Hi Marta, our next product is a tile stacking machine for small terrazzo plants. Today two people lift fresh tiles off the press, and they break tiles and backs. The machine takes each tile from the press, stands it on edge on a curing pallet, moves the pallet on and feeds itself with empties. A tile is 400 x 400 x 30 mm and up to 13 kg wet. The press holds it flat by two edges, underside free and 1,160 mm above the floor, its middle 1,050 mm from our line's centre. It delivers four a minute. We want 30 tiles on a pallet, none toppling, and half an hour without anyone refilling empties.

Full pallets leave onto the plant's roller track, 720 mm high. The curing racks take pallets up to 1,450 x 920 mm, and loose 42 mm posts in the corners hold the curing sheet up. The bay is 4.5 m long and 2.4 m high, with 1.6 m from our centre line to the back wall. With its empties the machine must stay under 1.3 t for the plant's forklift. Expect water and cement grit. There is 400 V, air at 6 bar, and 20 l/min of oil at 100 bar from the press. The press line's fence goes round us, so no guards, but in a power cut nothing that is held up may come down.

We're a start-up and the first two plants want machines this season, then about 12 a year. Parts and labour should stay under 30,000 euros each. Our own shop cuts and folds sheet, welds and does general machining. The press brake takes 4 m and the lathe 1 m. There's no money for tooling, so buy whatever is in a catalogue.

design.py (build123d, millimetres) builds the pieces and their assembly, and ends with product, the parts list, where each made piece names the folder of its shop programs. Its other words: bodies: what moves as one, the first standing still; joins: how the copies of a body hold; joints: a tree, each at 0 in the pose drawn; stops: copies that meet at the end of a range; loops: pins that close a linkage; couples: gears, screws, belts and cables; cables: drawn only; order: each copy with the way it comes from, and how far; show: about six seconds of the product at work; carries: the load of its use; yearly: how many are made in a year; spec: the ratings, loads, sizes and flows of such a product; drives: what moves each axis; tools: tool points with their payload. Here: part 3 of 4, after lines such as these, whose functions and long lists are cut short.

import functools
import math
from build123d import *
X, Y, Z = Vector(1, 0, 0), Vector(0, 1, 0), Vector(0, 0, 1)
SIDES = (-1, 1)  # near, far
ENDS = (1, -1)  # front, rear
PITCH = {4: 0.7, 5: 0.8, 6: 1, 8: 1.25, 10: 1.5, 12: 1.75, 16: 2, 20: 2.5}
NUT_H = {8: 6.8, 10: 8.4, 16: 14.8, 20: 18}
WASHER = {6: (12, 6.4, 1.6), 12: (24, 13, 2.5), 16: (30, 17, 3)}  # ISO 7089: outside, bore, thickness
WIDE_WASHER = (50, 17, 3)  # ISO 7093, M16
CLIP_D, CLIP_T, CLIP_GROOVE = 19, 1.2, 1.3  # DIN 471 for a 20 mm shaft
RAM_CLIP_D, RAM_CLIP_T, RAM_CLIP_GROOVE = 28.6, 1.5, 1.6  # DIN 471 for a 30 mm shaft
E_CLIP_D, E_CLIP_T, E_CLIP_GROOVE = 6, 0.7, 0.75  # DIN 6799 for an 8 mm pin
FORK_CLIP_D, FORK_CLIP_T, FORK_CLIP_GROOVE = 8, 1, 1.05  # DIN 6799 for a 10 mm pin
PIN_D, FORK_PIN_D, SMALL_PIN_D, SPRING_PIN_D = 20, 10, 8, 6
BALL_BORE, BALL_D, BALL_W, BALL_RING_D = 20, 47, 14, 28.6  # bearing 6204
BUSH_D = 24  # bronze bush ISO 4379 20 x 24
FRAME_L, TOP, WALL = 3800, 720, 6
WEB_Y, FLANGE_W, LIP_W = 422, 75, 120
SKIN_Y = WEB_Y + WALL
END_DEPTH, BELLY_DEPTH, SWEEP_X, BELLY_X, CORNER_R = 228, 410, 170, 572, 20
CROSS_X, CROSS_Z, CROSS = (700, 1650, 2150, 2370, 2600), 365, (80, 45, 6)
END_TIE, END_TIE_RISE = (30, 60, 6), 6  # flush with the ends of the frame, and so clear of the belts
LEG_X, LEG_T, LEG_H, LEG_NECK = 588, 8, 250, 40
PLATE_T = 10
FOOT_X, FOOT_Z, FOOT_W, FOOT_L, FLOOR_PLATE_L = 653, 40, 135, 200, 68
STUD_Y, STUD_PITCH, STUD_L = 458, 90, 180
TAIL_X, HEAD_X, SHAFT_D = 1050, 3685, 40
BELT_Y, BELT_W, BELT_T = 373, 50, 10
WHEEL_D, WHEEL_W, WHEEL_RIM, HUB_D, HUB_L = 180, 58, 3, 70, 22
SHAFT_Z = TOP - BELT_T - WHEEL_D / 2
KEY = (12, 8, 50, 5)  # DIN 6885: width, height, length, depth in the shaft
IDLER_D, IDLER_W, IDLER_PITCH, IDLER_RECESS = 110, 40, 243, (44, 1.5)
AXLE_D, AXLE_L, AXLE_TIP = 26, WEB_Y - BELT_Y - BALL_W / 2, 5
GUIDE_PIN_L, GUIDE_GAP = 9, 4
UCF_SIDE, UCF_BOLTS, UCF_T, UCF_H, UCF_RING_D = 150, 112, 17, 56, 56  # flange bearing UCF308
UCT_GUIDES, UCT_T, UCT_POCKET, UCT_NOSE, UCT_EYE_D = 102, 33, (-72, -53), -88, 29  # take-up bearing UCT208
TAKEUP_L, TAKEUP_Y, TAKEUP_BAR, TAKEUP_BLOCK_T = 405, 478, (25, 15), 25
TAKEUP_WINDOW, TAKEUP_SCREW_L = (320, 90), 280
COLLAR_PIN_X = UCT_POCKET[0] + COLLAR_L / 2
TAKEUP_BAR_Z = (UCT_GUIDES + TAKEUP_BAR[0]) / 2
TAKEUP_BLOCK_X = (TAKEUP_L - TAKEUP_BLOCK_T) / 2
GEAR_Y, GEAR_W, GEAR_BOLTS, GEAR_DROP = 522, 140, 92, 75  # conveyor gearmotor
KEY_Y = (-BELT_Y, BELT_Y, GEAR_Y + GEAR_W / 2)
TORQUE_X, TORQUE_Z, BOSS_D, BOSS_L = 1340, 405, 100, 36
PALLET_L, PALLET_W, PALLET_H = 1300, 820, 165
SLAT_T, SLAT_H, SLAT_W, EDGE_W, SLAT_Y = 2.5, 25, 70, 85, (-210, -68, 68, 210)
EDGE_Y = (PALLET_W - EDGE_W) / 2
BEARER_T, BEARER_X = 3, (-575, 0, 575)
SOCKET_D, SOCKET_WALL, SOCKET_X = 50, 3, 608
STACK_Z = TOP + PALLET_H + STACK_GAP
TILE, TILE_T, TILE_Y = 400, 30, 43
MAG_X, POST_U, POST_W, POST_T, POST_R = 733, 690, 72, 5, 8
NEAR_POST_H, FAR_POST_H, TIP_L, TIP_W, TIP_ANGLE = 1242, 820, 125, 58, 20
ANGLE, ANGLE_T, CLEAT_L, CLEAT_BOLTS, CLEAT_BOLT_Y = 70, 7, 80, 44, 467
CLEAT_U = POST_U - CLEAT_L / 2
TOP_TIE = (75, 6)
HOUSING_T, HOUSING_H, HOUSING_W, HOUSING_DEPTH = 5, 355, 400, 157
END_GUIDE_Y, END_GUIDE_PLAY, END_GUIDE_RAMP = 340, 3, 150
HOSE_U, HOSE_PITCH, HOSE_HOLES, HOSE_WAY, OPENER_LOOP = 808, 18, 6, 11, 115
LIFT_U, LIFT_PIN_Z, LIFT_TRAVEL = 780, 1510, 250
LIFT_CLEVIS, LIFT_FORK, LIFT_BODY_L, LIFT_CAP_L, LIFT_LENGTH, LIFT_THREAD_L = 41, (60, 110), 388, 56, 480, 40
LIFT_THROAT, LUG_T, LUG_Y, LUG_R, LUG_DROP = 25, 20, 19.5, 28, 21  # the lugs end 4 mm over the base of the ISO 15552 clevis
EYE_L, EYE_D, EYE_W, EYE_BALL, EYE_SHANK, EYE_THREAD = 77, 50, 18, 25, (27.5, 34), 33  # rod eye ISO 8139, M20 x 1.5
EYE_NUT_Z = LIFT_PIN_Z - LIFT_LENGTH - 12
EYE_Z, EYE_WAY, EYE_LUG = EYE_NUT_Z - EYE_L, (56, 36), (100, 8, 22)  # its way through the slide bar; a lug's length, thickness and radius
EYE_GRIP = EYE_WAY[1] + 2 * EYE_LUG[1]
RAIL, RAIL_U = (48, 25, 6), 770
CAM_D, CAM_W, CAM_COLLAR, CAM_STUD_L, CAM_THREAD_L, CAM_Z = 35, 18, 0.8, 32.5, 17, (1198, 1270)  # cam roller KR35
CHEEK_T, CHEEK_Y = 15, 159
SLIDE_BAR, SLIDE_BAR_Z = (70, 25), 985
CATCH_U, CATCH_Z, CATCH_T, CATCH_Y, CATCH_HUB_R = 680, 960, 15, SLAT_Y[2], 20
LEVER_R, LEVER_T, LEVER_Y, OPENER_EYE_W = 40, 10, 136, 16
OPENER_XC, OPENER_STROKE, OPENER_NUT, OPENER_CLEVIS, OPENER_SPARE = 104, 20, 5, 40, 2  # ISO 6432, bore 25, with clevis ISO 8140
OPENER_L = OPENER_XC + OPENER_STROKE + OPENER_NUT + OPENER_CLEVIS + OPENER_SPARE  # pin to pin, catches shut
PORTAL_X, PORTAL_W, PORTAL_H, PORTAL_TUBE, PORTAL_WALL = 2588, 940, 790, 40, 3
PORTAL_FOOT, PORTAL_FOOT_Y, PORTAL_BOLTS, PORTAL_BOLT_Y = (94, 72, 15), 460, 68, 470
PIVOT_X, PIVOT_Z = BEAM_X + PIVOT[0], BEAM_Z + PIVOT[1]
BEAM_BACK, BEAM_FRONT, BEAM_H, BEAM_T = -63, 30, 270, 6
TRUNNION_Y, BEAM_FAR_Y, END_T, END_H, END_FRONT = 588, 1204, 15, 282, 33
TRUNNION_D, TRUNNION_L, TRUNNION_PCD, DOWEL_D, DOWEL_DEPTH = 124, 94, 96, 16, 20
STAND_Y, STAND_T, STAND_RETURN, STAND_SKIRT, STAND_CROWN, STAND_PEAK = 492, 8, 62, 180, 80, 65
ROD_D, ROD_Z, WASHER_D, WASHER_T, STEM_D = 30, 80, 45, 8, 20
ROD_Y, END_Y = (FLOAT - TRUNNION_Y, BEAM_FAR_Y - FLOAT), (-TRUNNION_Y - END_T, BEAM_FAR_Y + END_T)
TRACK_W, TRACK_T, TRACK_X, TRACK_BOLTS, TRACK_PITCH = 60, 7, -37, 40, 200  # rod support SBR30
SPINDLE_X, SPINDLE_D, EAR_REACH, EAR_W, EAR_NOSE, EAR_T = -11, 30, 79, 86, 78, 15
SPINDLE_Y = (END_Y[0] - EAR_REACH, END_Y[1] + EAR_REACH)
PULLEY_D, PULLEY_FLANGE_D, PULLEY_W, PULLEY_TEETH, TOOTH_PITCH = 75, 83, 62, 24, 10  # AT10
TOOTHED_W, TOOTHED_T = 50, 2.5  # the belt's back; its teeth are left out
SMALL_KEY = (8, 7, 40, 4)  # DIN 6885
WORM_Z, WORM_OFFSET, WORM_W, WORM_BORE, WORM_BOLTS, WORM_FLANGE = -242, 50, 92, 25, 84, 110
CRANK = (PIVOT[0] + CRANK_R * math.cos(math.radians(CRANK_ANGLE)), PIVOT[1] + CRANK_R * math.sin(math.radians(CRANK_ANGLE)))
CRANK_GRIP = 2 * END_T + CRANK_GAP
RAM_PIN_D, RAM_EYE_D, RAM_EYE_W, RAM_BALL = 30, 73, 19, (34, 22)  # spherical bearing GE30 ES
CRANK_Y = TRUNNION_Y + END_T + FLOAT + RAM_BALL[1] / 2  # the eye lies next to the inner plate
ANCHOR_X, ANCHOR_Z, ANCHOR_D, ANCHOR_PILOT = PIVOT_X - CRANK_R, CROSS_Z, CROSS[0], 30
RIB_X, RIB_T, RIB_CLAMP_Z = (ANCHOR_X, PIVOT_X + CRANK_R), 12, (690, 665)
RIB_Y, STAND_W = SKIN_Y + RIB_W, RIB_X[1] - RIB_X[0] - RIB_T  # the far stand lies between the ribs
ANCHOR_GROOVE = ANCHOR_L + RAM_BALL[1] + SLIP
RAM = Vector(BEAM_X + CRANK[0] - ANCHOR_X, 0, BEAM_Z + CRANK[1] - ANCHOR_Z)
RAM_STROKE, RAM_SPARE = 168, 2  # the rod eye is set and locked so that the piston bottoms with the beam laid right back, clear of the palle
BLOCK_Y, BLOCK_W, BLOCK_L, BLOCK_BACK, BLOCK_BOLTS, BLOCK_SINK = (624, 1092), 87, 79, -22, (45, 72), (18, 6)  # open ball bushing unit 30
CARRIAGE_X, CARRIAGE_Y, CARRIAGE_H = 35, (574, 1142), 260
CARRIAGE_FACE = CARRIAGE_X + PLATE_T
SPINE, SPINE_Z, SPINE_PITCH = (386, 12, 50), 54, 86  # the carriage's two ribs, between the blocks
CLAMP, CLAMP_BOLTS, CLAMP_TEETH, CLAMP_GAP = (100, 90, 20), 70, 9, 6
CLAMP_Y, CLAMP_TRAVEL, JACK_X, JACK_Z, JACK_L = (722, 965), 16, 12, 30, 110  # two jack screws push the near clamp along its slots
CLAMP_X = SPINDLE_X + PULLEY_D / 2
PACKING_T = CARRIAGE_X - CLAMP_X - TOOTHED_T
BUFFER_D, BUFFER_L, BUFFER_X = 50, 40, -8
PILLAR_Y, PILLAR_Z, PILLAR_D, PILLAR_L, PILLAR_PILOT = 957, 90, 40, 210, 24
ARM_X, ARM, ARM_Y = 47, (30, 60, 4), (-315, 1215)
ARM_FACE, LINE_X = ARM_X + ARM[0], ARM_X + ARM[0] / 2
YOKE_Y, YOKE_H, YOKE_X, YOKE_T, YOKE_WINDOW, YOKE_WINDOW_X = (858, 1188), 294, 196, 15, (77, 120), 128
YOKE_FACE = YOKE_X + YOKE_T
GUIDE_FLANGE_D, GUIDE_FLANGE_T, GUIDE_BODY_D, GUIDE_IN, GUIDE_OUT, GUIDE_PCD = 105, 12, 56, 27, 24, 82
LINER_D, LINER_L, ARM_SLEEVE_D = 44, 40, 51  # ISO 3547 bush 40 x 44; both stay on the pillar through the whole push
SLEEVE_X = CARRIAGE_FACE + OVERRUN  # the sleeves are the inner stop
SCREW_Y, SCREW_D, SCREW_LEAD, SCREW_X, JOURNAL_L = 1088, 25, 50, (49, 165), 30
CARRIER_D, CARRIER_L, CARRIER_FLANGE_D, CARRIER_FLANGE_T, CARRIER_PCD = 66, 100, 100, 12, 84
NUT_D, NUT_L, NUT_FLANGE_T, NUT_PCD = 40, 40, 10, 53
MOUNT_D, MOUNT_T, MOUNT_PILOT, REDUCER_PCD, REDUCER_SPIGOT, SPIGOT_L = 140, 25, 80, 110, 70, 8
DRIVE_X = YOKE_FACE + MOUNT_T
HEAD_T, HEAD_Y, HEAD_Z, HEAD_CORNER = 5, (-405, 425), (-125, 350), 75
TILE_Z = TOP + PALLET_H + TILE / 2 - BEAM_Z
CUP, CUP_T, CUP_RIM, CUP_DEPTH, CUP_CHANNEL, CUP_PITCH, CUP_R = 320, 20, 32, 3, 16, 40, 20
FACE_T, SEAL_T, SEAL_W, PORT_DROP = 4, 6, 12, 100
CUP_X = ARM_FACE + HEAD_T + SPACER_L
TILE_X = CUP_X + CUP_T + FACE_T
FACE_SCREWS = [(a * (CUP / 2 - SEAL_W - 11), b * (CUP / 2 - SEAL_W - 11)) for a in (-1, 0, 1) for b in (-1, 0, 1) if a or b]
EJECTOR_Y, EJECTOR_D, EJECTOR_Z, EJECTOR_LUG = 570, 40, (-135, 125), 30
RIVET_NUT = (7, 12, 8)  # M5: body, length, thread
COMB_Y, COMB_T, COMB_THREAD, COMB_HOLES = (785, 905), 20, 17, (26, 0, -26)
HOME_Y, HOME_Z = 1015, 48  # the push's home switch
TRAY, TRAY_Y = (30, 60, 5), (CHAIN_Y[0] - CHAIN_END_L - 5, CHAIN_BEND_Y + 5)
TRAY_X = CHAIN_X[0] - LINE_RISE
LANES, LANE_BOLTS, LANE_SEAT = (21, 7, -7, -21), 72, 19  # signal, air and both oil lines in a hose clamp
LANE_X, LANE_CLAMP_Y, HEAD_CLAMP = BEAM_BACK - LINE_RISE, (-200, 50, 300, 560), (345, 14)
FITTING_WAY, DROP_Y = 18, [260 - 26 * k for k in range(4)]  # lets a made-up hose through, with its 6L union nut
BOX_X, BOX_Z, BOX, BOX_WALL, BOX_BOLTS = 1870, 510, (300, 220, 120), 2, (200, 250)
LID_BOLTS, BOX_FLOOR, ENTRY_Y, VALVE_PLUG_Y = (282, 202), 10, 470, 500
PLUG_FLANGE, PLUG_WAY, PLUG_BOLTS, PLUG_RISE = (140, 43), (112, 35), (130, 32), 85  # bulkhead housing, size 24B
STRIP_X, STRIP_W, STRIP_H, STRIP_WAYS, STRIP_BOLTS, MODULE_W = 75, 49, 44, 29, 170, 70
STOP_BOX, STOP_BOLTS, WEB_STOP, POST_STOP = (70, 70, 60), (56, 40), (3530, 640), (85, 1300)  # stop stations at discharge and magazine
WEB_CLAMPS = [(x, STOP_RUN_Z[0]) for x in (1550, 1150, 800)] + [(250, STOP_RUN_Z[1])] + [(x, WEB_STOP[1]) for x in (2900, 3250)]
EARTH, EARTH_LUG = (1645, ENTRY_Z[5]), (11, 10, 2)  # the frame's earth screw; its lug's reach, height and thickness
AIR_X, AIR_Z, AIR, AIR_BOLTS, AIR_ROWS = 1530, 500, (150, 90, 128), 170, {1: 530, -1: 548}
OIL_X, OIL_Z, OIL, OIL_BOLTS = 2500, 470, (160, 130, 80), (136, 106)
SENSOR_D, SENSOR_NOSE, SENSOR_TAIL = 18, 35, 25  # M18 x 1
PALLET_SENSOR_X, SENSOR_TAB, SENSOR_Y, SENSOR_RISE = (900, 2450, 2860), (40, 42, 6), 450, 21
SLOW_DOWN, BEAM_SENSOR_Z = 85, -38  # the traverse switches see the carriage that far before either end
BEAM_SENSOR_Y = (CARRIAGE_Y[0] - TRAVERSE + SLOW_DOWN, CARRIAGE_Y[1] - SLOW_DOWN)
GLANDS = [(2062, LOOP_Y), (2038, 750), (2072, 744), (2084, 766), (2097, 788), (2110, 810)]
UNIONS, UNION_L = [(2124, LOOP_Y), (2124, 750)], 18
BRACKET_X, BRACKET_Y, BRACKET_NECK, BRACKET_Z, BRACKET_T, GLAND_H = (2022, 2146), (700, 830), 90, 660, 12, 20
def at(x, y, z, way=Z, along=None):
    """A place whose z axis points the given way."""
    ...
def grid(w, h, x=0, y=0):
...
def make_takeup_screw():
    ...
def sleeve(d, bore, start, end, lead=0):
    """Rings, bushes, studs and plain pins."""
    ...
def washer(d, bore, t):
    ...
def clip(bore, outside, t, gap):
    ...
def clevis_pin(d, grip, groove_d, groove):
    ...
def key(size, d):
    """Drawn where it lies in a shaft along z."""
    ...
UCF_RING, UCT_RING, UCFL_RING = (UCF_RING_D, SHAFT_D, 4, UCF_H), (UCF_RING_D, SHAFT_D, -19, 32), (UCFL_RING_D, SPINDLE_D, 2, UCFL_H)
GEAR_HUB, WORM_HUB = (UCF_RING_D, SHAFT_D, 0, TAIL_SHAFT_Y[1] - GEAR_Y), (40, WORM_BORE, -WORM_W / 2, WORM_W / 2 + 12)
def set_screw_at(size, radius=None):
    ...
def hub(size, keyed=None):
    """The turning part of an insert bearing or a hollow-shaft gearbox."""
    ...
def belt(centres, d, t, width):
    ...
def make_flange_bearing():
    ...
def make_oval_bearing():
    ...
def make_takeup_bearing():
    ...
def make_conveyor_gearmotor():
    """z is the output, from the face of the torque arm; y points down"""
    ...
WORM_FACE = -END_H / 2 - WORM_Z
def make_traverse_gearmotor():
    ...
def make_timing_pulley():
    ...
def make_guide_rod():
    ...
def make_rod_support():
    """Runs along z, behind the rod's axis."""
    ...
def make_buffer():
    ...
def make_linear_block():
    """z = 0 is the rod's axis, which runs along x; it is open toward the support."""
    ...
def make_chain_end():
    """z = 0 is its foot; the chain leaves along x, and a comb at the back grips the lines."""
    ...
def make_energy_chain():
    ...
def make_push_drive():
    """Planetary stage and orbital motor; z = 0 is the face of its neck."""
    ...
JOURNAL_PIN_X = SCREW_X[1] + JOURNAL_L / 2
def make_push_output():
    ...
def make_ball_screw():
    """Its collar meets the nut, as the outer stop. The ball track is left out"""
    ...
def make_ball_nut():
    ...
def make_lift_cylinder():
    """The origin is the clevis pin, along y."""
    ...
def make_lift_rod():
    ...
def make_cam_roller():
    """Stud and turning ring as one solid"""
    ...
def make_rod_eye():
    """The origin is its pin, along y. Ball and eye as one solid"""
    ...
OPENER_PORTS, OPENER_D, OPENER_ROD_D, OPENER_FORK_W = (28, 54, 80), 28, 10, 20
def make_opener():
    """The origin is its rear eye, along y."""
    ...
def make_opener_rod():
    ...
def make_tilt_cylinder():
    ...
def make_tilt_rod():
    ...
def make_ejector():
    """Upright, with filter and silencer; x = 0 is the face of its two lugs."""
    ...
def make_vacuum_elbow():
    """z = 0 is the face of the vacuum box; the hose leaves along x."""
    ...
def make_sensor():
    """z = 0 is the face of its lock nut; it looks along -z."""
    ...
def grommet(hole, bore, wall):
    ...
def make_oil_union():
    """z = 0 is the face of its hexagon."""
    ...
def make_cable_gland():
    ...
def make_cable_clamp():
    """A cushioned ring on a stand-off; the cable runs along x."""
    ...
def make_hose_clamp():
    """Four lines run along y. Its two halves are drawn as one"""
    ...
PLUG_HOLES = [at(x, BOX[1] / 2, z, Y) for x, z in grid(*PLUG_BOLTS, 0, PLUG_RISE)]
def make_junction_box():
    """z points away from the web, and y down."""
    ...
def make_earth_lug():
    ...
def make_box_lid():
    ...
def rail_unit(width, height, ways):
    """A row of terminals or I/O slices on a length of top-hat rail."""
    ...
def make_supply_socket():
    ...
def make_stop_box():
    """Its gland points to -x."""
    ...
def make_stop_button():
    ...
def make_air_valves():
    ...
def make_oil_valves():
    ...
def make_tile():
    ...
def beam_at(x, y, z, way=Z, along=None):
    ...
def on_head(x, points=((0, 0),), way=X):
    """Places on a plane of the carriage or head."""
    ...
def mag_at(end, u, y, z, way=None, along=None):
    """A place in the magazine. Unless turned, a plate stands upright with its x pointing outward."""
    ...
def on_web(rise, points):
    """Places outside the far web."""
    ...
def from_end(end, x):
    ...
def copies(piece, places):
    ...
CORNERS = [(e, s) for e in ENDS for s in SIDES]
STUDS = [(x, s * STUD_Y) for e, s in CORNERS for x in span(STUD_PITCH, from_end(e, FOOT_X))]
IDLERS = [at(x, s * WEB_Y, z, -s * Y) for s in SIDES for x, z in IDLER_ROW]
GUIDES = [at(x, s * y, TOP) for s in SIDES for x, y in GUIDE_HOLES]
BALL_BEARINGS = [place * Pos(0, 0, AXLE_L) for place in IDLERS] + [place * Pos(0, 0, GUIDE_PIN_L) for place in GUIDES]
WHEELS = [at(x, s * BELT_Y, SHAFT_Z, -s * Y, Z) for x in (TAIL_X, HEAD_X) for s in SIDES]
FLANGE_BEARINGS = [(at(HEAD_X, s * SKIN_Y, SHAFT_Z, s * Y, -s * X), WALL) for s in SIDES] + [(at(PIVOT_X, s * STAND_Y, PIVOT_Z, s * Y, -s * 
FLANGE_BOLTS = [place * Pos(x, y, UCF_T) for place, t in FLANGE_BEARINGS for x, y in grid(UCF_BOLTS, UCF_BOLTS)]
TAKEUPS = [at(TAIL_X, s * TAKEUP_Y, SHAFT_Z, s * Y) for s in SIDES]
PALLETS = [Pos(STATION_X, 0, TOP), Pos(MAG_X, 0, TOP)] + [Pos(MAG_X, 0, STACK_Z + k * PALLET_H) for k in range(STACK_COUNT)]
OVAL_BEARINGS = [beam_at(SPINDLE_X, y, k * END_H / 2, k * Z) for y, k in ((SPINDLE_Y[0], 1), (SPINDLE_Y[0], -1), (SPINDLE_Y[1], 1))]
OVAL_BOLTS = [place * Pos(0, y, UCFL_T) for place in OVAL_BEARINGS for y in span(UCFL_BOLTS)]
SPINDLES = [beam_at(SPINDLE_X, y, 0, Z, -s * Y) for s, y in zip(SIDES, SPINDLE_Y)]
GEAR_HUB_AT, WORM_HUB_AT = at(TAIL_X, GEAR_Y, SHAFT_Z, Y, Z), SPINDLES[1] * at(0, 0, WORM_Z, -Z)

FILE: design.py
HUBS = [(GEAR_HUB_AT, GEAR_HUB), *((place, UCT_RING) for place in TAKEUPS), *((place, UCF_RING) for place, t in FLANGE_BEARINGS),
        *((place, UCFL_RING) for place in OVAL_BEARINGS), (WORM_HUB_AT, WORM_HUB)]
WASHERS = [beam_at(0, y, k * ROD_Z, s * Y) for s, y in zip(SIDES, END_Y) for k in (-1, 1)]
RODS = [beam_at(0, 0, k * ROD_Z, Y) for k in (-1, 1)]
LIFTS = [mag_at(e, LIFT_U, 0, LIFT_PIN_Z, Z) for e in ENDS]
CAMS = [mag_at(e, RAIL_U, s * (CHEEK_Y + CHEEK_T / 2), z, s * Y) for e, s in CORNERS for z in CAM_Z]
OPENERS = [mag_at(e, CATCH_U + LEVER_R, LEVER_Y, CATCH_Z + OPENER_L, -Z, -X) for e in ENDS]
OPENER_STUDS = [mag_at(e, CATCH_U + LEVER_R, CHEEK_Y - CHEEK_T / 2, CATCH_Z + OPENER_L, -Y) for e in ENDS]
OPENER_PINS = [mag_at(e, CATCH_U + LEVER_R, LEVER_Y - OPENER_FORK_W / 2, CATCH_Z, Y) for e in ENDS]
LIFT_PINS = [mag_at(e, LIFT_U, LIFT_FORK[1] / 2, LIFT_PIN_Z, -Y) for e in ENDS]
EYE_PINS = [mag_at(e, LIFT_U - EYE_GRIP / 2, 0, EYE_Z, e * X) for e in ENDS]
SPRING_PINS = [*(mag_at(e, CATCH_U, y, CATCH_Z, way) for e in ENDS for y, way in ((-CATCH_Y, X), (CATCH_Y, X), (LEVER_Y, Z))),
               beam_at(JOURNAL_PIN_X, SCREW_Y, 0), *(place * Pos(COLLAR_PIN_X, 0, 0) for place in TAKEUPS)]
RAM_AT = at(ANCHOR_X, CRANK_Y, ANCHOR_Z, RAM.normalized(), Y.cross(RAM))
CRANK_PIN = beam_at(CRANK[0], TRUNNION_Y + CRANK_GRIP, CRANK[1], -Y)
JACKS = [beam_at(JACK_X, CLAMP_Y[0] - CLAMP[0] / 2 - JACK_L, k * JACK_Z, -Y) for k in (-1, 1)]
HOSE_CLAMPS = [beam_at(0, 0, 0) * place for place in LANE_CLAMPS] + [beam_at(ARM_FACE, *HEAD_CLAMP, -X, Z)]
HOME_TAB = beam_at(ARM_FACE, HOME_Y, HOME_Z + SENSOR_RISE, X, -Y)
FRAME_CLAMPS = [at(x, RIB_Y, z, Y) for x in RIB_X for z in RIB_CLAMP_Z] + on_web(0, WEB_CLAMPS) + [POST_CLAMP]
BOX_AT = on_web(0, [(BOX_X, BOX_Z)])[0]
SOCKET_AT = BOX_AT * at(0, BOX[1] / 2, PLUG_RISE, Y)

if __name__ == "__main__":
    circlip = clip(CLIP_D, 25, CLIP_T, 3)
    assembly = Compound(children=[
        Pos(0, -WEB_Y, TOP) * make_near_side_plate(),  # Near side plate-1
        Pos(0, WEB_Y, TOP) * make_far_side_plate(),  # Far side plate-1
        *copies(make_cross_member(), [at(x, 0, CROSS_Z, Y, Z) for x in CROSS_X]),  # Cross member
        *copies(make_end_tie(), [at(from_end(e, 0), 0, TOP - END_DEPTH + END_TIE_RISE + END_TIE[1], -e * Y, -e * X) for e in ENDS]),  # End tie
        *copies(make_left_leg(), [at(from_end(e, LEG_X), e * WEB_Y, FOOT_Z + PLATE_T, Z, -e * X) for e in ENDS]),  # Left leg
        *copies(make_right_leg(), [at(from_end(e, LEG_X), -e * WEB_Y, FOOT_Z + PLATE_T, Z, e * X) for e in ENDS]),  # Right leg
        *copies(make_leg_cap(), [at(from_end(e, LEG_X), s * WEB_Y, TOP - BELLY_DEPTH - PLATE_T / 2, e * s * Z, -e * X) for e, s in CORNERS]),  # Leg cap
        *copies(make_foot_plate(), [at(from_end(e, FOOT_X), s * STUD_Y, FOOT_Z, Z, -s * X) for e, s in CORNERS]),  # Foot plate
        *copies(make_floor_plate(), [Pos(from_end(e, FOOT_X), s * STUD_Y, 0) for e, s in CORNERS]),  # Floor plate
        *copies(sleeve(20, 0, -STUD_L, 0, 0.6), spots(STUDS, STUD_L)),  # Levelling stud
        *copies(nut(20), spots(STUDS, FOOT_Z - NUT_H[20]) + spots(STUDS, FOOT_Z + PLATE_T)),  # Levelling nut
        *copies(make_sensor_tab(), [at(x, SENSOR_Y, TOP, -Y) for x in PALLET_SENSOR_X] + [HOME_TAB]),  # Sensor tab
        *copies(make_pivot_stand(), [at(PIVOT_X, s * STAND_Y, TOP, Z, -s * X) for s in SIDES]),  # Pivot stand
        at(ANCHOR_X, SKIN_Y, ANCHOR_Z, Y) * make_tilt_anchor(),  # Tilt anchor-1
        at(RIB_X[0], SKIN_Y, 0, X) * make_anchor_rib(),  # Anchor rib-1
        at(RIB_X[1], SKIN_Y, 0, X) * make_stand_rib(),  # Stand rib-1

        *copies(make_idler_axle(), IDLERS),  # Idler axle
        *copies(make_idler(), [place * Pos(0, 0, AXLE_L + (BALL_W - IDLER_W) / 2) for place in IDLERS]),  # Idler
        *copies(make_roller_pin(), GUIDES),  # Roller pin
        *copies(cap_screw(10, 20), [place * at(0, 0, -WALL, -Z) for place in GUIDES]),  # Roller screw
        *copies(make_guide_roller(), [place * Pos(0, 0, GUIDE_GAP) for place in GUIDES]),  # Guide roller
        *copies(sleeve(BALL_RING_D, BALL_BORE, 0, BALL_W), BALL_BEARINGS),  # Inner ring
        *copies(sleeve(BALL_D, BALL_RING_D + 0.6, 0, BALL_W, 0.3), BALL_BEARINGS),  # Outer ring
        *copies(circlip, [place * Pos(0, 0, BALL_W) for place in BALL_BEARINGS]),  # Bearing circlip
        at(TAIL_X, 0, SHAFT_Z, Y, Z) * make_tail_shaft(),  # Tail shaft-1
        at(HEAD_X, 0, SHAFT_Z, Y, Z) * make_head_shaft(),  # Head shaft-1
        *copies(make_belt_wheel(), WHEELS),  # Belt wheel
        *copies(key(KEY, SHAFT_D), WHEELS + [at(TAIL_X, KEY_Y[2], SHAFT_Z, Y, Z)]),  # Wheel key
        *copies(sleeve(8, 0, -12, 0, 0.6), [place * at(0, SHAFT_D / 2 + 12, (WHEEL_W + HUB_L) / 2, Y) for place in WHEELS]),  # Wheel set screw
        *copies(belt(HEAD_X - TAIL_X, WHEEL_D, BELT_T, BELT_W), [at(TAIL_X, s * BELT_Y, SHAFT_Z, Y) for s in SIDES]),  # Conveyor belt
        *copies(make_flange_bearing(), [place for place, t in FLANGE_BEARINGS]),  # Flange bearing
        *copies(hub(UCF_RING), [place for place, t in FLANGE_BEARINGS]),  # Flange bearing ring
        *copies(washer(*WASHER[16]), FLANGE_BOLTS),  # Bearing washer
        *copies(cap_screw(16, 40), [place * Pos(0, 0, WASHER[16][2]) for place in FLANGE_BOLTS[:8]]),  # Bearing bolt
        *copies(cap_screw(16, 45), [place * Pos(0, 0, WASHER[16][2]) for place in FLANGE_BOLTS[8:]]),  # Stand bolt
        *copies(nut(16), [place * at(x, y, -t, -Z) for place, t in FLANGE_BEARINGS for x, y in grid(UCF_BOLTS, UCF_BOLTS)]),  # Bearing nut
        *copies(make_screw_block(), [at(TAIL_X - TAKEUP_BLOCK_X, s * SKIN_Y, SHAFT_Z, X, s * Y) for s in SIDES]),  # Screw block
        *copies(make_takeup_block(), [at(TAIL_X + TAKEUP_BLOCK_X, s * SKIN_Y, SHAFT_Z, X, s * Y) for s in SIDES]),  # Takeup block
        *copies(make_takeup_bar(), [place * Pos(0, k * TAKEUP_BAR_Z, 0) for place in TAKEUPS for k in (-1, 1)]),  # Takeup bar
        *copies(sunk_screw(8, 30), [place * Pos(x, y, TAKEUP_BAR[1] / 2) for place in TAKEUPS for x, y in grid(2 * TAKEUP_BLOCK_X, 2 * TAKEUP_BAR_Z)]),  # Bar screw
        *copies(make_takeup_bearing(), TAKEUPS),  # Takeup bearing
        *copies(hub(UCT_RING), TAKEUPS),  # Takeup bearing ring
        *copies(make_takeup_screw(), [place * at(UCT_POCKET[1] - TAKEUP_SCREW_L, 0, 0, -X) for place in TAKEUPS]),  # Takeup screw
        *copies(nut(20, True), [place * at(-TAKEUP_L / 2, 0, 0, -X) for place in TAKEUPS]),  # Takeup locknut

        *copies(make_takeup_collar(), [place * at(UCT_POCKET[0], 0, 0, X) for place in TAKEUPS]),  # Takeup collar
        at(TAIL_X, GEAR_Y, SHAFT_Z, Y) * make_conveyor_gearmotor(),  # Conveyor gearmotor-1
        GEAR_HUB_AT * hub(GEAR_HUB, KEY),  # Conveyor output-1
        *copies(sleeve(6, 0, -6, 0, 0.6), [place * set_screw_at(size) for place, size in HUBS]),  # Hub set screw
        at(TAIL_X, GEAR_Y, SHAFT_Z, -Y) * make_torque_arm(),  # Torque arm-1
        *copies(cap_screw(10, 25), [at(x, GEAR_Y - PLATE_T, z, -Y) for x, z in grid(GEAR_BOLTS, GEAR_BOLTS, TAIL_X, SHAFT_Z)]),  # Torque arm screw
        at(TORQUE_X, SKIN_Y, TORQUE_Z, Y) * make_torque_post(),  # Torque post-1
        at(TORQUE_X, WEB_Y, TORQUE_Z, -Y) * make_torque_boss(),  # Torque boss-1
        at(TORQUE_X, WEB_Y - BOSS_L / 2, TORQUE_Z, -Y) * cap_screw(16, 50),  # Torque screw-1

        Pos(MAG_X + POST_U, -WEB_Y, TOP) * make_near_front_post(),  # Near front post-1
        Pos(MAG_X + POST_U, WEB_Y, TOP) * make_far_front_post(),  # Far front post-1
        Pos(MAG_X - POST_U, -WEB_Y, TOP) * make_near_rear_post(),  # Near rear post-1
        Pos(MAG_X - POST_U, WEB_Y, TOP) * make_far_rear_post(),  # Far rear post-1
        *copies(make_post_cleat(), [mag_at(e, CLEAT_U, s * WEB_Y, TOP, s * X, s * Y) for e, s in CORNERS]),  # Post cleat
        *copies(button_screw(10, 25), [Pos(x, s * y, TOP + ANGLE_T) for s in SIDES for x, y in CLEAT_HOLES]),  # Cleat screw
        *copies(nut(10), [at(x, s * y, TOP - WALL, -Z) for s in SIDES for x, y in CLEAT_HOLES]),  # Cleat nut
        at(MAG_X, -WEB_Y - TOP_TIE[1] / 2, TOP + NEAR_POST_H - TOP_TIE[0] / 2, -Y) * make_top_tie(),  # Top tie-1
        *copies(make_magazine_tie(), [mag_at(e, POST_U, 0, TOP + FAR_POST_H, e * Y, e * X) for e in ENDS]),  # Magazine tie
        *copies(make_cylinder_lug(), [mag_at(e, LIFT_U, s * LUG_Y, LIFT_PIN_Z) for e, s in CORNERS]),  # Cylinder lug
        *copies(make_lift_housing(), [mag_at(e, POST_U, 0, STACK_Z + HOUSING_H / 2, e * Z, e * X) for e in ENDS]),  # Lift housing
        *copies(make_lift_rail(), [mag_at(e, RAIL_U, s * (HOUSING_W / 2 - HOUSING_T), STACK_Z, Z, -s * X) for e, s in CORNERS]),  # Lift rail
        *copies(make_pallet_guide(), [mag_at(e, POST_U, s * END_GUIDE_Y, STACK_Z) for e, s in CORNERS]),  # Pallet guide
        *copies(make_lift_cylinder(), LIFTS),  # Lift cylinder
        *copies(make_lift_rod(), LIFTS),  # Lift rod
        *copies(clevis_pin(PIN_D, LIFT_FORK[1], CLIP_D, CLIP_GROOVE), LIFT_PINS),  # Lift pin
        *copies(circlip, [place * Pos(0, 0, LIFT_FORK[1]) for place in LIFT_PINS] + [place * Pos(0, 0, EYE_GRIP) for place in EYE_PINS]),  # Lift circlip
        *copies(nut(20, True), [mag_at(e, LIFT_U, 0, EYE_NUT_Z, Z) for e in ENDS]),  # Rod nut
        *copies(make_rod_eye(), [mag_at(e, LIFT_U, 0, EYE_Z, Z, Y) for e in ENDS]),  # Rod eye
        *copies(clevis_pin(PIN_D, EYE_GRIP, CLIP_D, CLIP_GROOVE), EYE_PINS),  # Eye pin
        *copies(make_slide_lug(), [mag_at(e, u, 0, EYE_Z, X) for e in ENDS for u in span(EYE_GRIP - EYE_LUG[1], LIFT_U)]),  # Slide lug
        *copies(make_slide_bar(), [mag_at(e, LIFT_U, 0, SLIDE_BAR_Z + SLIDE_BAR[1] / 2, Z, Y) for e in ENDS]),  # Slide bar
        *copies(make_slide_cheek(), [mag_at(e, CATCH_U, s * CHEEK_Y, CATCH_Z) for e, s in CORNERS]),  # Slide cheek
        *copies(make_cam_roller(), [place * Pos(0, 0, WASHER[16][2]) for place in CAMS]),  # Cam roller
        *copies(washer(*WASHER[16]), CAMS),  # Cam washer
        *copies(nut(16, True), [place * at(0, 0, -CHEEK_T, -Z) for place in CAMS]),  # Cam nut
        *copies(sleeve(BUSH_D + 0.045, PIN_D, *span(CHEEK_T), 0.5), [mag_at(e, CATCH_U, s * CHEEK_Y, CATCH_Z) for e, s in CORNERS]),  # Bronze bush
        *copies(make_catch_shaft(), [mag_at(e, CATCH_U, 0, CATCH_Z, Y) for e in ENDS]),  # Catch shaft
        *copies(circlip, [mag_at(e, CATCH_U, s * CATCH_CLIP_Y, CATCH_Z, s * Y) for e, s in CORNERS]),  # Catch circlip
        *copies(make_catch(), [mag_at(e, CATCH_U, s * CATCH_Y, CATCH_Z) for e, s in CORNERS]),  # Catch
        *copies(make_catch_lever(), [mag_at(e, CATCH_U, LEVER_Y, CATCH_Z) for e in ENDS]),  # Catch lever
        *copies(sleeve(SPRING_PIN_D, 3.6, -20, 20, 0.4), SPRING_PINS),  # Spring pin
        *copies(make_opener_stud(), OPENER_STUDS),  # Opener stud
        *copies(make_opener(), OPENERS),  # Opener
        *copies(make_opener_rod(), OPENERS),  # Opener rod
        *copies(clevis_pin(FORK_PIN_D, OPENER_FORK_W, FORK_CLIP_D, FORK_CLIP_GROOVE), OPENER_PINS),  # Opener pin
        *copies(clip(E_CLIP_D, 12, E_CLIP_T, 5.2), [place * Pos(0, 0, STUD_GROOVE) for place in OPENER_STUDS]),  # Opener clip
        *copies(clip(FORK_CLIP_D, 16, FORK_CLIP_T, 6.9), [place * Pos(0, 0, OPENER_FORK_W) for place in OPENER_PINS]),  # Fork clip

        *copies(make_runner(), [place * at(0, s * EDGE_Y, 0, -Z) for place in PALLETS for s in SIDES]),  # Runner
        *copies(make_bearer(), [place * at(x, 0, 0, X) for place in PALLETS for x in BEARER_X]),  # Bearer
        *copies(make_corner_socket(), [place * Pos(e * SOCKET_X, s * EDGE_Y, SLAT_T) for place in PALLETS for s in SIDES for e in ENDS]),  # Corner socket
        *copies(make_edge_slat(), [place * Pos(0, s * EDGE_Y, PALLET_H) for place in PALLETS for s in SIDES]),  # Edge slat
        *copies(make_slat(), [place * Pos(0, y, PALLET_H) for place in PALLETS for y in SLAT_Y]),  # Slat

        *copies(make_portal_foot(), [at(PORTAL_X, s * PORTAL_FOOT_Y, TOP, Z, s * X) for s in SIDES]),  # Portal foot
        *copies(make_portal_post(), [at(PORTAL_X, s * (PORTAL_W - PORTAL_TUBE) / 2, TOP + PORTAL_FOOT[2], Z, s * Y) for s in SIDES]),  # Portal post
        at(PORTAL_X, -PORTAL_W / 2, TOP + PORTAL_FOOT[2] + PORTAL_H - PORTAL_TUBE / 2, Y, Z) * make_portal_bar(),  # Portal bar-1
        *copies(sunk_screw(8, 30), [Pos(x, s * y, TOP + PORTAL_FOOT[2]) for s in SIDES for x, y in PORTAL_HOLES]),  # Portal screw
        *copies(nut(8), [at(x, s * y, TOP - WALL, -Z) for s in SIDES for x, y in PORTAL_HOLES]),  # Portal nut

        beam_at(0, 0, 0) * make_beam(),  # Beam-1
        beam_at(0, -TRUNNION_Y, 0, -Y) * make_trunnion_plate(),  # Trunnion plate-1
        beam_at(0, END_Y[1], 0, -Y) * make_far_end_plate(),  # Far end plate-1
        beam_at(TRACK_X - BEAM_T, 0, 0, X) * make_beam_wall(),  # Beam wall-1
        *copies(make_crank_plate(), [beam_at(0, TRUNNION_Y + y, 0, -Y) for y in (END_T, CRANK_GRIP)]),  # Crank plate
        at(PIVOT_X, TRUNNION_Y + END_T, PIVOT_Z, Y) * make_crank_hub(),  # Crank hub-1
        beam_at(TRAY_X - TRAY[2], TRAY_Y[1], BEAM_H / 2, -Y) * make_chain_tray(),  # Chain tray-1
        *copies(make_bearing_ear(), [beam_at(SPINDLE_X, SPINDLE_Y[s > 0], k * (END_H - EAR_T) / 2, Z, -s * X) for s, k in ((-1, 1), (-1, -1), (1, 1))]),  # Bearing ear
        beam_at(SPINDLE_X, SPINDLE_Y[1], (PLATE_T - END_H) / 2, Z, -X) * make_motor_ear(),  # Motor ear-1
        *copies(make_trunnion(), [at(PIVOT_X, s * TRUNNION_Y, PIVOT_Z, -s * Y) for s in SIDES]),  # Trunnion
        *copies(sleeve(DOWEL_D + 0.015, 0, 0, 28, 1.6), [at(PIVOT_X, s * (TRUNNION_Y - DOWEL_DEPTH + 3), PIVOT_Z, s * Y) for s in SIDES]),  # Trunnion dowel
        *copies(cap_screw(10, 30), [beam_at(x, END_Y[0], z, -Y) for x, z in TRUNNION_HOLES]),  # Trunnion screw
        *copies(cap_screw(10, CRANK_GRIP + END_T), [beam_at(x, TRUNNION_Y + CRANK_GRIP, z, Y) for x, z in TRUNNION_HOLES]),  # Crank screw
        RAM_AT * make_tilt_cylinder(),  # Tilt cylinder-1
        RAM_AT * make_tilt_rod(),  # Tilt rod-1
        CRANK_PIN * clevis_pin(RAM_PIN_D, CRANK_GRIP, RAM_CLIP_D, RAM_CLIP_GROOVE),  # Crank pin-1
        CRANK_PIN * Pos(0, 0, END_T) * make_crank_sleeve(),  # Crank sleeve-1
        *copies(clip(RAM_CLIP_D, 36, RAM_CLIP_T, 4), [at(ANCHOR_X, SKIN_Y + ANCHOR_GROOVE, ANCHOR_Z, Y), CRANK_PIN * Pos(0, 0, CRANK_GRIP)]),  # Tilt circlip
        *copies(make_guide_rod(), RODS),  # Guide rod
        *copies(make_rod_support(), RODS),  # Rod support
        *copies(button_screw(6, 16), on_head(TRACK_X + TRACK_T, TRACK_HOLES)),  # Support screw
        *copies(make_buffer(), [beam_at(BUFFER_X, y - s * END_T, 0, -s * Y) for s, y in zip(SIDES, END_Y)]),  # Buffer
        *copies(make_end_washer(), WASHERS),  # End washer
        *copies(sunk_screw(10, 45), [place * Pos(0, 0, WASHER_T) for place in WASHERS]),  # Washer screw
        *copies(make_oval_bearing(), OVAL_BEARINGS),  # Oval bearing
        *copies(hub(UCFL_RING), OVAL_BEARINGS),  # Oval bearing ring
        *copies(washer(*WASHER[12]), OVAL_BOLTS),  # Oval bearing washer
        *copies(cap_screw(12, 30), [place * Pos(0, 0, WASHER[12][2]) for place in OVAL_BOLTS]),  # Oval bearing screw
        SPINDLES[0] * make_idler_spindle(),  # Idler spindle-1
        SPINDLES[1] * make_drive_spindle(),  # Drive spindle-1
        *copies(make_timing_pulley(), SPINDLES),  # Timing pulley
        *copies(key(SMALL_KEY, SPINDLE_D), SPINDLES + [SPINDLES[1] * Pos((WORM_BORE - SPINDLE_D) / 2, 0, WORM_Z)]),  # Spindle key
        *copies(sleeve(8, 0, -12, 0, 0.6), [place * at(-SPINDLE_D / 2 - 12, 0, 0, -X) for place in SPINDLES]),  # Pulley set screw
        SPINDLES[0] * belt(SPINDLE_Y[1] - SPINDLE_Y[0], PULLEY_D, TOOTHED_T, TOOTHED_W),  # Toothed belt-1
        beam_at(SPINDLE_X, SPINDLE_Y[1], WORM_Z) * make_traverse_gearmotor(),  # Traverse gearmotor-1
        WORM_HUB_AT * hub(WORM_HUB, SMALL_KEY),  # Traverse output-1
        *copies(cap_screw(8, 20), [beam_at(x, y, PLATE_T - END_H / 2) for x, y in grid(WORM_BOLTS, WORM_BOLTS, SPINDLE_X, SPINDLE_Y[1])]),  # Gearmotor screw

        *copies(make_linear_block(), on_head(0, BLOCKS)),  # Linear block
        beam_at(CARRIAGE_X, 0, 0, X) * make_carriage_plate(),  # Carriage plate-1
        *copies(button_screw(10, 25), on_head(CARRIAGE_FACE - BLOCK_SINK[1], BLOCK_HOLES)),  # Block screw
        *copies(make_carriage_rib(), on_head(CARRIAGE_X - SPINE[2] / 2, SPINES)),  # Carriage rib
        *copies(sunk_screw(6, 25), on_head(CARRIAGE_FACE, SPINE_HOLES)),  # Rib screw
        *copies(make_striker(), [beam_at(0, y, 0, -s * Y) for s, y in zip(SIDES, CARRIAGE_Y)]),  # Striker
        *copies(make_belt_clamp(), on_head(CLAMP_X, [(y, 0) for y in CLAMP_Y])),  # Belt clamp
        *copies(make_clamp_cover(), on_head(CARRIAGE_X - PACKING_T, [(y, 0) for y in CLAMP_Y])),  # Clamp cover
        *copies(washer(*WASHER[6]), on_head(CARRIAGE_FACE, CLAMP_SLOTS + CLAMP_HOLES)),  # Clamp washer
        *copies(cap_screw(6, 35), on_head(CARRIAGE_FACE + WASHER[6][2], CLAMP_SLOTS + CLAMP_HOLES)),  # Clamp screw
        *copies(hex_bolt(8, JACK_L), JACKS),  # Jack screw
        *copies(nut(8, True), [beam_at(JACK_X, CARRIAGE_Y[0], k * JACK_Z, -Y) for k in (-1, 1)]),  # Jack nut
        *copies(make_pillar(), on_head(CARRIAGE_FACE, PILLARS)),  # Pillar
        *copies(washer(*WIDE_WASHER), on_head(CARRIAGE_X, PILLARS, -X)),  # Pillar washer
        *copies(button_screw(16, 30), on_head(CARRIAGE_X - WIDE_WASHER[2], PILLARS, -X)),  # Pillar screw
        beam_at(CARRIAGE_FACE, SCREW_Y, 0, X) * make_nut_carrier(),  # Nut carrier-1
        *copies(cap_screw(8, 20), on_head(CARRIAGE_FACE + CARRIER_FLANGE_T, CARRIER_HOLES)),  # Carrier screw
        beam_at(CARRIAGE_FACE + CARRIER_L, SCREW_Y, 0, X) * make_ball_nut(),  # Ball nut-1
        *copies(cap_screw(6, 20), on_head(CARRIAGE_FACE + CARRIER_L + NUT_FLANGE_T, ring(NUT_PCD, 4, 0, SCREW_Y))),  # Ball nut screw
        beam_at(0, SCREW_Y, 0, X) * make_ball_screw(),  # Ball screw-1
        beam_at(0, SCREW_Y, 0, X) * make_push_output(),  # Push output-1
        beam_at(DRIVE_X, SCREW_Y, 0, X) * make_push_drive(),  # Push drive-1
        beam_at(YOKE_FACE, SCREW_Y, 0, X) * make_drive_mount(),  # Drive mount-1
        *copies(cap_screw(8, 55), on_head(YOKE_X, REDUCER_HOLES, -X)),  # Reducer screw
        beam_at(YOKE_X, 0, 0, X) * make_yoke_plate(),  # Yoke plate-1
        *copies(make_yoke_side(), [beam_at(0, y, 0, -Y) for y in (YOKE_Y[0] + YOKE_T, YOKE_Y[1])]),  # Yoke side
        beam_at(LINE_X, 0, -PILLAR_Z, Y) * make_lower_arm(),  # Lower arm-1
        beam_at(LINE_X, 0, PILLAR_Z, Y) * make_upper_arm(),  # Upper arm-1
        *copies(grommet(FITTING_WAY, 10.2, ARM[2]), [beam_at(LINE_X, y, PILLAR_Z + k * ARM[1] / 2, -k * Z) for k in (1, -1) for y in DROP_Y]),  # Arm grommet
        *copies(make_arm_sleeve(), on_head(SLEEVE_X, PILLARS)),  # Arm sleeve
        *copies(make_bush_housing(), on_head(YOKE_FACE, PILLARS)),  # Bush housing
        *copies(sleeve(LINER_D + 0.06, PILLAR_D + 0.1, 0, LINER_L, 0.5), on_head(YOKE_FACE - GUIDE_IN, PILLARS) + on_head(SLEEVE_X, PILLARS)),  # Liner
        *copies(sunk_screw(6, 25), on_head(YOKE_FACE + GUIDE_FLANGE_T, GUIDE_BOLT_HOLES)),  # Housing screw
        beam_at(ARM_FACE, 0, 0, X) * make_head_plate(),  # Head plate-1
        *copies(make_spacer(), on_head(ARM_FACE + HEAD_T, SPACERS)),  # Spacer
        *copies(button_screw(8, 40), on_head(ARM_FACE, SPACERS, -X)),  # Spacer screw
        beam_at(CUP_X, TILE_Y, TILE_Z, X) * make_vacuum_box(),  # Vacuum box-1
        beam_at(CUP_X + CUP_T, TILE_Y, TILE_Z, X) * make_suction_face(),  # Suction face-1
        *copies(sunk_screw(4, 12), on_head(CUP_X + CUP_T + FACE_T, [(TILE_Y + y, TILE_Z + z) for y, z in FACE_SCREWS])),  # Face screw
        beam_at(CUP_X + CUP_T, TILE_Y, TILE_Z, X) * make_foam_seal(),  # Foam seal-1
        beam_at(CUP_X, TILE_Y, TILE_Z - PORT_DROP, -X) * make_vacuum_elbow(),  # Vacuum elbow-1
        beam_at(ARM_FACE, EJECTOR_Y, 0) * make_ejector(),  # Ejector-1
        *copies(sleeve(RIVET_NUT[0], 5, -RIVET_NUT[1], 0), on_head(ARM_FACE, EJECTOR_HOLES)),  # Rivet nut
        *copies(cap_screw(5, 16), on_head(ARM_FACE + 6, EJECTOR_HOLES)),  # Ejector screw
        *copies(make_hose_comb(), [beam_at(LINE_X, y, 0) for y in COMB_Y]),  # Hose comb
        *copies(hex_bolt(8, 75), [beam_at(LINE_X, y, k * (PILLAR_Z + ARM[1] / 2), k * Z) for k in (1, -1) for y in COMB_Y]),  # Comb bolt
        beam_at(TILE_X, TILE_Y, TILE_Z, X) * make_tile(),  # Tile-1

        *copies(make_sensor(), [*(at(x, SENSOR_Y, TOP + SENSOR_RISE, Y) for x in PALLET_SENSOR_X), *(beam_at(BEAM_BACK, y, BEAM_SENSOR_Z, -X) for y in BEAM_SENSOR_Y), HOME_TAB * Pos(0, SENSOR_RISE, SENSOR_TAB[2])]),  # Sensor
        BOX_AT * make_junction_box(),  # Junction box-1
        *copies(cap_screw(6, 12), on_web(6, BOX_HOLES)),  # Box screw
        *copies(make_earth_lug(), on_web(0, [EARTH])),  # Earth lug
        *copies(cap_screw(6, 8), on_web(EARTH_LUG[2], [EARTH])),  # Earth screw
        *copies(rail_unit(STRIP_W, STRIP_H, STRIP_WAYS), [BOX_AT * Pos(k * STRIP_X, 0, BOX_FLOOR) for k in (-1, 1)]),  # Terminal strip
        BOX_AT * Pos(0, 0, BOX_FLOOR) * rail_unit(MODULE_W, STRIP_H, 6),  # IO module-1
        *copies(cap_screw(5, 12), [BOX_AT * Pos(x, y, BOX_FLOOR + 4) for x in (-STRIP_X, 0, STRIP_X) for y in span(STRIP_BOLTS)]),  # Rail screw
        SOCKET_AT * make_supply_socket(),  # Supply socket-1
        *copies(cap_screw(4, 10), [SOCKET_AT * Pos(x, y, 4) for x, y in grid(*PLUG_BOLTS)]),  # Socket screw
        BOX_AT * Pos(0, 0, BOX[2]) * make_box_lid(),  # Box lid-1
        *copies(cap_screw(5, 12), [BOX_AT * Pos(x, y, BOX[2] + 4) for x, y in grid(*LID_BOLTS)]),  # Lid screw
        *copies(make_stop_box(), STOPS),  # Stop box
        *copies(cap_screw(5, 12), [stop * place for stop in STOPS for place in spots(STOP_HOLES, 7)]),  # Stop screw
        *copies(make_stop_button(), [stop * Pos(0, 0, STOP_BOX[2]) for stop in STOPS]),  # Stop button
        at(AIR_X, SKIN_Y, AIR_Z, Y) * make_air_valves(),  # Air valves-1
        at(OIL_X, SKIN_Y, OIL_Z, Y) * make_oil_valves(),  # Oil valves-1
        *copies(cap_screw(6, 12), on_web(6, AIR_HOLES + OIL_HOLES)),  # Valve screw
        Pos(0, 0, BRACKET_Z - BRACKET_T) * make_hose_bracket(),  # Hose bracket-1
        *copies(make_cable_gland(), spots(GLANDS, BRACKET_Z)),  # Cable gland
        *copies(make_oil_union(), spots(UNIONS, BRACKET_Z)),  # Oil union
        *copies(grommet(HOSE_WAY, 8.2, HOUSING_T), [mag_at(e, HOSE_U, HOUSING_W / 2, STACK_Z + HOUSING_H / 2 + z, -Y) for e in ENDS for z in HOSE_Z]),  # Grommet
        *copies(make_cable_clamp(), [beam_at(0, 0, 0) * place for place in CABLE_CLAMPS] + FRAME_CLAMPS),  # Cable clamp
        *copies(make_hose_clamp(), HOSE_CLAMPS),  # Hose clamp
        *copies(cap_screw(6, 25), [clamp * place for clamp in HOSE_CLAMPS for place in spots(LANE_HOLES, LANE_SEAT)]),  # Hose clamp screw
        beam_at(0, 0, 0) * make_energy_chain(),  # Energy chain-1

        beam_at(0, 0, 0) * CHAIN_ENDS[1] * make_chain_end(),  # Chain end-1
        *copies(button_screw(5, 10), [beam_at(0, 0, 0) * end * place for end in CHAIN_ENDS for place in spots(CHAIN_HOLES, 5)]),  # Chain screw
    ])


# ---------------------------------------------------------------- bill of materials

RED, TEAL, BLUE, GREEN, MAGENTA = "#e8201a paint", "#0b7a70 paint", "#1a1ad8 paint", "#27a51f paint", "#d81ed8 paint"
GREY, PALE, YELLOW, BLACK = "#77756f paint", "#d3d5e0 paint", "#e3dd16 paint", "blackened steel"
S235, S355, C45, ALU, POM = "mild steel S235", "structural steel S355", "steel C45", "aluminium 6061-T6", "acetal (POM)"


def made(material, finish, *names):
    return {name: {"folder": name.lower().replace(" ", "_"), "material": material, "finish": finish} for name in names}


def unit(name, finish, grams, material="steel", **more):
    return {"bought": name, "finish": finish, "grams": grams, "material": material, **more}


def threads(d, depth, places, pitch=None, male=False):
    return [{"male": male, "d": d, "pitch": pitch or PITCH[d], "from": list(place.position), "to": list((place * Pos(0, 0, -depth)).position)} for place in places]


def hub_thread(size):
    return threads(6, (size[0] - size[1]) / 2, [set_screw_at(size, size[0] / 2)])


UCF = "flange bearing unit UCF308, sealed"
UCT = "take-up bearing unit UCT208, sealed"
UCFL = "flange bearing unit UCFL206, sealed"
CONVEYOR_DRIVE = "worm gearbox 63:1, 40 mm keyed hollow shaft, brake motor 400 V 0.75 kW with 1024-pulse encoder"
TRAVERSE_DRIVE = "worm gearbox size 050, 10:1, brake motor 400 V 0.55 kW with 1024-pulse encoder"
PUSH_DRIVE = "orbital hydraulic motor 32 cm3 with pulse sensor and cross-port reliefs, on a planetary reducer 4:1"
BALL_SCREW = "ball screw 25 x 50 with flange nut, end stop and machined journal"
LIFT_CYLINDER = "air cylinder ISO 15552 100 x 250 with rear clevis, throttles, pilot check valves and position transducer"
OPENER = f"air cylinder ISO 6432 25 x {OPENER_STROKE} with lock nut, rod clevis and two reed switches"
TILT_CYLINDER = f"hydraulic cylinder 50/28 x {RAM_STROKE}, cushioned, with two greased spherical eyes GE30 ES (one adjustable), load-holding valve and position transducer"
TRACK = f"supported linear shaft SBR30 x {ROD_Y[1] - ROD_Y[0]}, hardened and ground h6, both ends tapped M10"
CIRCLIP = unit("circlip DIN 471 20 x 1.2", BLACK, 2, "spring steel")

PIECES = {
    **made(S235, RED, "Near side plate", "Far side plate", "Cross member", "End tie", "Left leg", "Right leg", "Leg cap", "Foot plate", "Floor plate",
           "Sensor tab", "Pivot stand", "Torque arm", "Lift housing", "Beam", "Trunnion plate", "Far end plate", "Crank plate", "Bearing ear", "Motor ear",
           "Beam wall", "Crank hub", "Chain tray", "Carriage plate", "Carriage rib", "Striker", "Yoke plate", "Yoke side", "Lower arm", "Upper arm", "Head plate",
           "Drive mount", "Hose bracket", "Anchor rib", "Stand rib", "Pallet guide"),
    **made(S355, RED, "Idler axle", "Tilt anchor", "Arm sleeve"),
    **made(S355, MAGENTA, "Opener stud"),
    **made(S355, GREEN, "Takeup collar"),
    **made(S235, MAGENTA, "Screw block", "Takeup block", "Cylinder lug", "Lift rail", "Slide bar", "Slide lug", "Slide cheek", "Portal foot"),
    **made(S355, GREY, "Near front post", "Far front post", "Near rear post", "Far rear post"),
    **made(S235, GREY, "Post cleat", "Magazine tie"),
    **made(S235, PALE, "Top tie", "Portal post", "Portal bar"),
    **made(S235, TEAL, "Runner", "Bearer", "Edge slat", "Slat"),
    **made(S235, BLUE, "Corner socket"),
    **made(S235, "zinc steel", "Takeup bar", "Catch lever", "Clamp cover", "Crank sleeve"),
    **made(C45, "zinc steel", "Roller pin", "Torque post", "Trunnion", "Catch shaft", "Nut carrier"),
    **made(ALU, PALE, "Belt wheel"),
    **made(C45, PALE, "Head shaft", "Tail shaft", "Drive spindle", "End washer", "Torque boss"),
    **made(C45, BLUE, "Idler spindle"),
    **made(C45, YELLOW, "Bush housing"),
    **made(C45, BLACK, "Catch"),
    **made("hardened shaft steel", "steel", "Pillar"),
    **made(POM, "#cfd0d8 plastic", "Idler", "Suction face"),
    **made(POM, "#27a51f plastic", "Guide roller"),
    **made(ALU, PALE, "Spacer", "Vacuum box", "Hose comb"),  # epoxy coat, against wet cement
    **made(ALU, "aluminium", "Belt clamp"),
    **made("foam", "black foam", "Foam seal"),
    **{name: {"bought": size} for name, size in {
        "Roller screw": "ISO4762 M10x20", "Inner ring": "BEARING 6204", "Outer ring": "BEARING 6204", "Wheel set screw": "ISO4026 M8x12",
        "Bearing nut": "ISO4032 M16", "Torque arm screw": "ISO4762 M10x25", "Cleat screw": "ISO7380 M10x25", "Cleat nut": "ISO4032 M10",
        "Rod nut": "ISO4035 M20x1.5", "Opener clip": "DIN6799 6", "Portal screw": "ISO10642 M8x30", "Portal nut": "ISO4032 M8",
        "Washer screw": "ISO10642 M10x45", "Pulley set screw": "ISO4026 M8x12", "Gearmotor screw": "ISO4762 M8x20", "Block screw": "ISO7380 M10x25",
        "Clamp washer": "ISO7089 M6", "Carrier screw": "ISO4762 M8x20", "Ball nut screw": "ISO4762 M6x20", "Reducer screw": "ISO4762 M8x55",
        "Housing screw": "ISO10642 M6x25", "Spacer screw": "ISO7380 M8x40", "Face screw": "ISO10642 M4x12", "Ejector screw": "ISO4762 M5x16",
        "Comb bolt": "ISO4017 M8x75", "Box screw": "ISO4762 M6x12", "Rail screw": "ISO4762 M5x12", "Socket screw": "ISO4762 M4x10",
        "Lid screw": "ISO4762 M5x12", "Hub set screw": "ISO4026 M6x6", "Valve screw": "ISO4762 M6x12", "Hose clamp screw": "ISO4762 M6x25",
        "Cam washer": "ISO7089 M16", "Cam nut": "ISO4035 M16x1.5", "Fork clip": "DIN6799 8", "Earth screw": "ISO4762 M6x8",
        "Support screw": "ISO7380 M6x16", "Jack nut": "ISO4035 M8", "Stop screw": "ISO4762 M5x12", "Chain screw": "ISO7380 M5x10"}.items()},
    **{name: {"bought": size, "finish": BLACK} for name, size in {
        "Bearing bolt": "ISO4762 M16x40", "Stand bolt": "ISO4762 M16x45", "Bar screw": "ISO10642 M8x30", "Torque screw": "ISO4762 M16x50", "Trunnion dowel": "ISO2338 16x28",
        "Trunnion screw": "ISO4762 M10x30", "Crank screw": f"ISO4762 M10x{CRANK_GRIP + END_T}", "Oval bearing screw": "ISO4762 M12x30", "Clamp screw": "ISO4762 M6x35",
        "Rib screw": "ISO10642 M6x25", "Jack screw": f"ISO4017 M8x{JACK_L}"}.items()},
    **{name: {"bought": size, "finish": GREEN} for name, size in {
        "Levelling stud": f"ROD M20x{STUD_L}", "Levelling nut": "ISO4032 M20", "Takeup screw": f"ISO4017 M20x{TAKEUP_SCREW_L}",
        "Takeup locknut": "ISO4035 M20", "Bearing washer": "ISO7089 M16", "Oval bearing washer": "ISO7089 M12"}.items()},
    **{name: CIRCLIP for name in ("Bearing circlip", "Lift circlip", "Catch circlip")},
    "Tilt circlip": unit("circlip DIN 471 30 x 1.5", BLACK, 4, "spring steel"),
    "Pillar screw": unit("button head screw ISO 7380 M16 x 30, 10.9", BLACK, 68, threads=threads(16, 30, [Pos()], male=True)),
    "Pillar washer": unit("wide washer ISO 7093 for M16", "zinc steel", 41),
    "Rivet nut": unit("knurled blind rivet nut M5, flush head", "zinc steel", 2, threads=threads(5, RIVET_NUT[2], [Pos(0, 0, RIVET_NUT[2] - RIVET_NUT[1])])),
    "Earth lug": unit("angled earth ring terminal M6, 4 mm2", "tin", 4, "copper"),
    "Wheel key": unit("parallel key DIN 6885 A 12 x 8 x 50", "steel", 36),
    "Spindle key": unit("parallel key DIN 6885 A 8 x 7 x 40", "steel", 17),
    "Spring pin": unit("spring pin ISO 8752 6 x 40", BLACK, 6),
    "Lift pin": unit("clevis pin 20 x 110, grooved", "zinc steel", 295),
    "Eye pin": unit(f"clevis pin 20 x {EYE_GRIP}, grooved", "zinc steel", 152),
    "Rod eye": unit("spherical rod eye ISO 8139, M20 x 1.5", "zinc steel", 370, threads=threads(20, EYE_THREAD, [Pos(0, 0, EYE_L)], 1.5)),
    "Crank pin": unit(f"hardened clevis pin 30 x {CRANK_GRIP}, grooved", "zinc steel", 580),
    "Opener pin": unit("clevis pin 10 x 20, grooved", "zinc steel", 18),
    "Bronze bush": unit("plain bush ISO 4379 20 x 24 x 15", "bronze", 18, "bronze"),
    "Liner": unit("PTFE-lined bush ISO 3547 40 x 44 x 40", "bronze", 80, "bronze"),
    "Cam roller": unit("cam roller KR35 PP", "steel", 170, threads=threads(16, CAM_THREAD_L, [Pos(0, 0, CAM_THREAD_L - CAM_STUD_L)], 1.5, True)),
    "Flange bearing": unit(UCF, GREEN, 2300, "cast iron"),
    "Flange bearing ring": unit(UCF, GREEN, 450, threads=hub_thread(UCF_RING)),
    "Takeup bearing": unit(UCT, GREEN, 1950, "cast iron"),
    "Takeup bearing ring": unit(UCT, GREEN, 400, threads=hub_thread(UCT_RING)),
    "Oval bearing": unit(UCFL, GREEN, 750, "cast iron"),
    "Oval bearing ring": unit(UCFL, GREEN, 190, threads=hub_thread(UCFL_RING)),
    "Conveyor belt": unit("fabric-ply flat belt 50 x 10, spliced to 5836", "#62625f rubber", 3500, "rubber"),
    "Toothed belt": unit("toothed belt 50 AT10, steel cords, open length 4060", "#4c4c4c rubber", 1250, "rubber"),
    "Timing pulley": unit("timing pulley AT10, 24 teeth, bore 30 with keyway", "aluminium", 600, "aluminium",
                          threads=threads(8, (PULLEY_D - SPINDLE_D) / 2, [at(-PULLEY_D / 2, 0, 0, -X)])),
    "Guide rod": unit(TRACK, GREEN, 9880, threads=threads(10, 28, [at(0, 0, ROD_Y[1]), at(0, 0, ROD_Y[0], -Z)])),
    "Rod support": unit(TRACK, "black anodised aluminium", 3350, "aluminium"),
    "Linear block": unit("open self-aligning ball bushing unit 30, sealed, dynamic rating 5 kN", "aluminium", 850, "aluminium",
                         threads=threads(10, 22, spots(grid(*BLOCK_BOLTS), CARRIAGE_X))),
    "Buffer": unit("cellular polyurethane buffer 50 x 40 on a steel stud M10, 40 J", "black rubber", 90, "rubber", threads=threads(10, END_T, [Pos()], male=True)),
    "Conveyor gearmotor": unit(CONVEYOR_DRIVE, PALE, 27000, "aluminium", threads=threads(10, 20, spots(grid(GEAR_BOLTS, GEAR_BOLTS), 0, -Z))),
    "Conveyor output": unit(CONVEYOR_DRIVE, "steel", 1450, threads=hub_thread(GEAR_HUB)),
    "Traverse gearmotor": unit(TRAVERSE_DRIVE, PALE, 12000, "aluminium", threads=threads(8, PLATE_T, spots(grid(WORM_BOLTS, WORM_BOLTS), WORM_FACE))),
    "Traverse output": unit(TRAVERSE_DRIVE, "steel", 600, threads=hub_thread(WORM_HUB)),
    "Push drive": unit(PUSH_DRIVE, PALE, 17000, "cast iron", threads=threads(8, 20, spots(ring(REDUCER_PCD, 6), 0, -Z))),
    "Push output": unit(PUSH_DRIVE, "steel", 1130),
    "Ball screw": unit(BALL_SCREW, "steel", 520),
    "Ball nut": unit(BALL_SCREW, "steel", 450),
    "Lift cylinder": unit(LIFT_CYLINDER, PALE, 5600, "aluminium"),
    "Lift rod": unit(LIFT_CYLINDER, "chrome", 1900, threads=threads(20, LIFT_THREAD_L, [Pos(0, 0, -LIFT_LENGTH)], 1.5, True)),
    "Opener": unit(OPENER, "aluminium", 200, "aluminium"),
    "Opener rod": unit(OPENER, "chrome", 140),
    "Tilt cylinder": unit(TILT_CYLINDER, PALE, 4600),
    "Tilt rod": unit(TILT_CYLINDER, "chrome", 2100),
    "Ejector": unit("multi-stage vacuum ejector with filter, silencer, normally open 24 V valve, blow-off and vacuum switch", PALE, 650, "aluminium"),
    "Vacuum elbow": unit("long push-in elbow M12 x 1.5 with O-ring, for 8 mm hose", "nickel", 45, "brass", threads=threads(12, 9, [Pos()], 1.5, True)),
    "Sensor": unit("inductive proximity switch M18 x 1, 12 mm on all metals, 24 V PNP, with lock nut and M12 plug", "nickel", 60, "brass", threads=threads(SENSOR_D, SENSOR_NOSE, [Pos()], 1, True)),
    "Junction box": unit("enclosure 300 x 220 x 120 IP65 with cable entry frames and earth stud", PALE, 1500, "aluminium",
                         threads=threads(5, 14, spots(grid(*LID_BOLTS), BOX[2])) + threads(4, 8, PLUG_HOLES)
                         + threads(5, BOX_FLOOR - 1, spots(((x, y) for x in (-STRIP_X, 0, STRIP_X) for y in span(STRIP_BOLTS)), BOX_FLOOR))),
    "Box lid": unit("enclosure lid 300 x 220 with gasket", PALE, 700, "aluminium"),
    "Terminal strip": unit(f"{STRIP_WAYS} single-level feed-through terminals 2.5 mm2, 500 V 20 A, on rail", "grey plastic", 280, "PA6"),
    "IO module": unit("fieldbus I/O module 24 V: 16 inputs, 8 outputs, 1 analogue input, 3 counters, 2 valve amplifiers, on rail", "grey plastic", 450, "PC"),
    "Supply socket": unit("keyed industrial socket, size 24B, 24 poles and earth, 500 V 16 A", "aluminium", 260, "aluminium"),
    "Stop box": unit("push-button enclosure 70 x 70 x 60 IP65 with cable gland", "yellow plastic", 130, "PC", threads=threads(22, 4, [Pos(0, 0, STOP_BOX[2])], 1)),
    "Stop button": unit("emergency stop button 22 mm, two NC contacts 24 V 4 A", "red plastic", 70, "PA6", threads=threads(22, 12, [Pos()], 1, True)),
    "Air valves": unit("valve terminal 24 V: live outlet, dump valve, four 5/3 valves, two analogue and four digital inputs", "aluminium", 2200, "aluminium"),
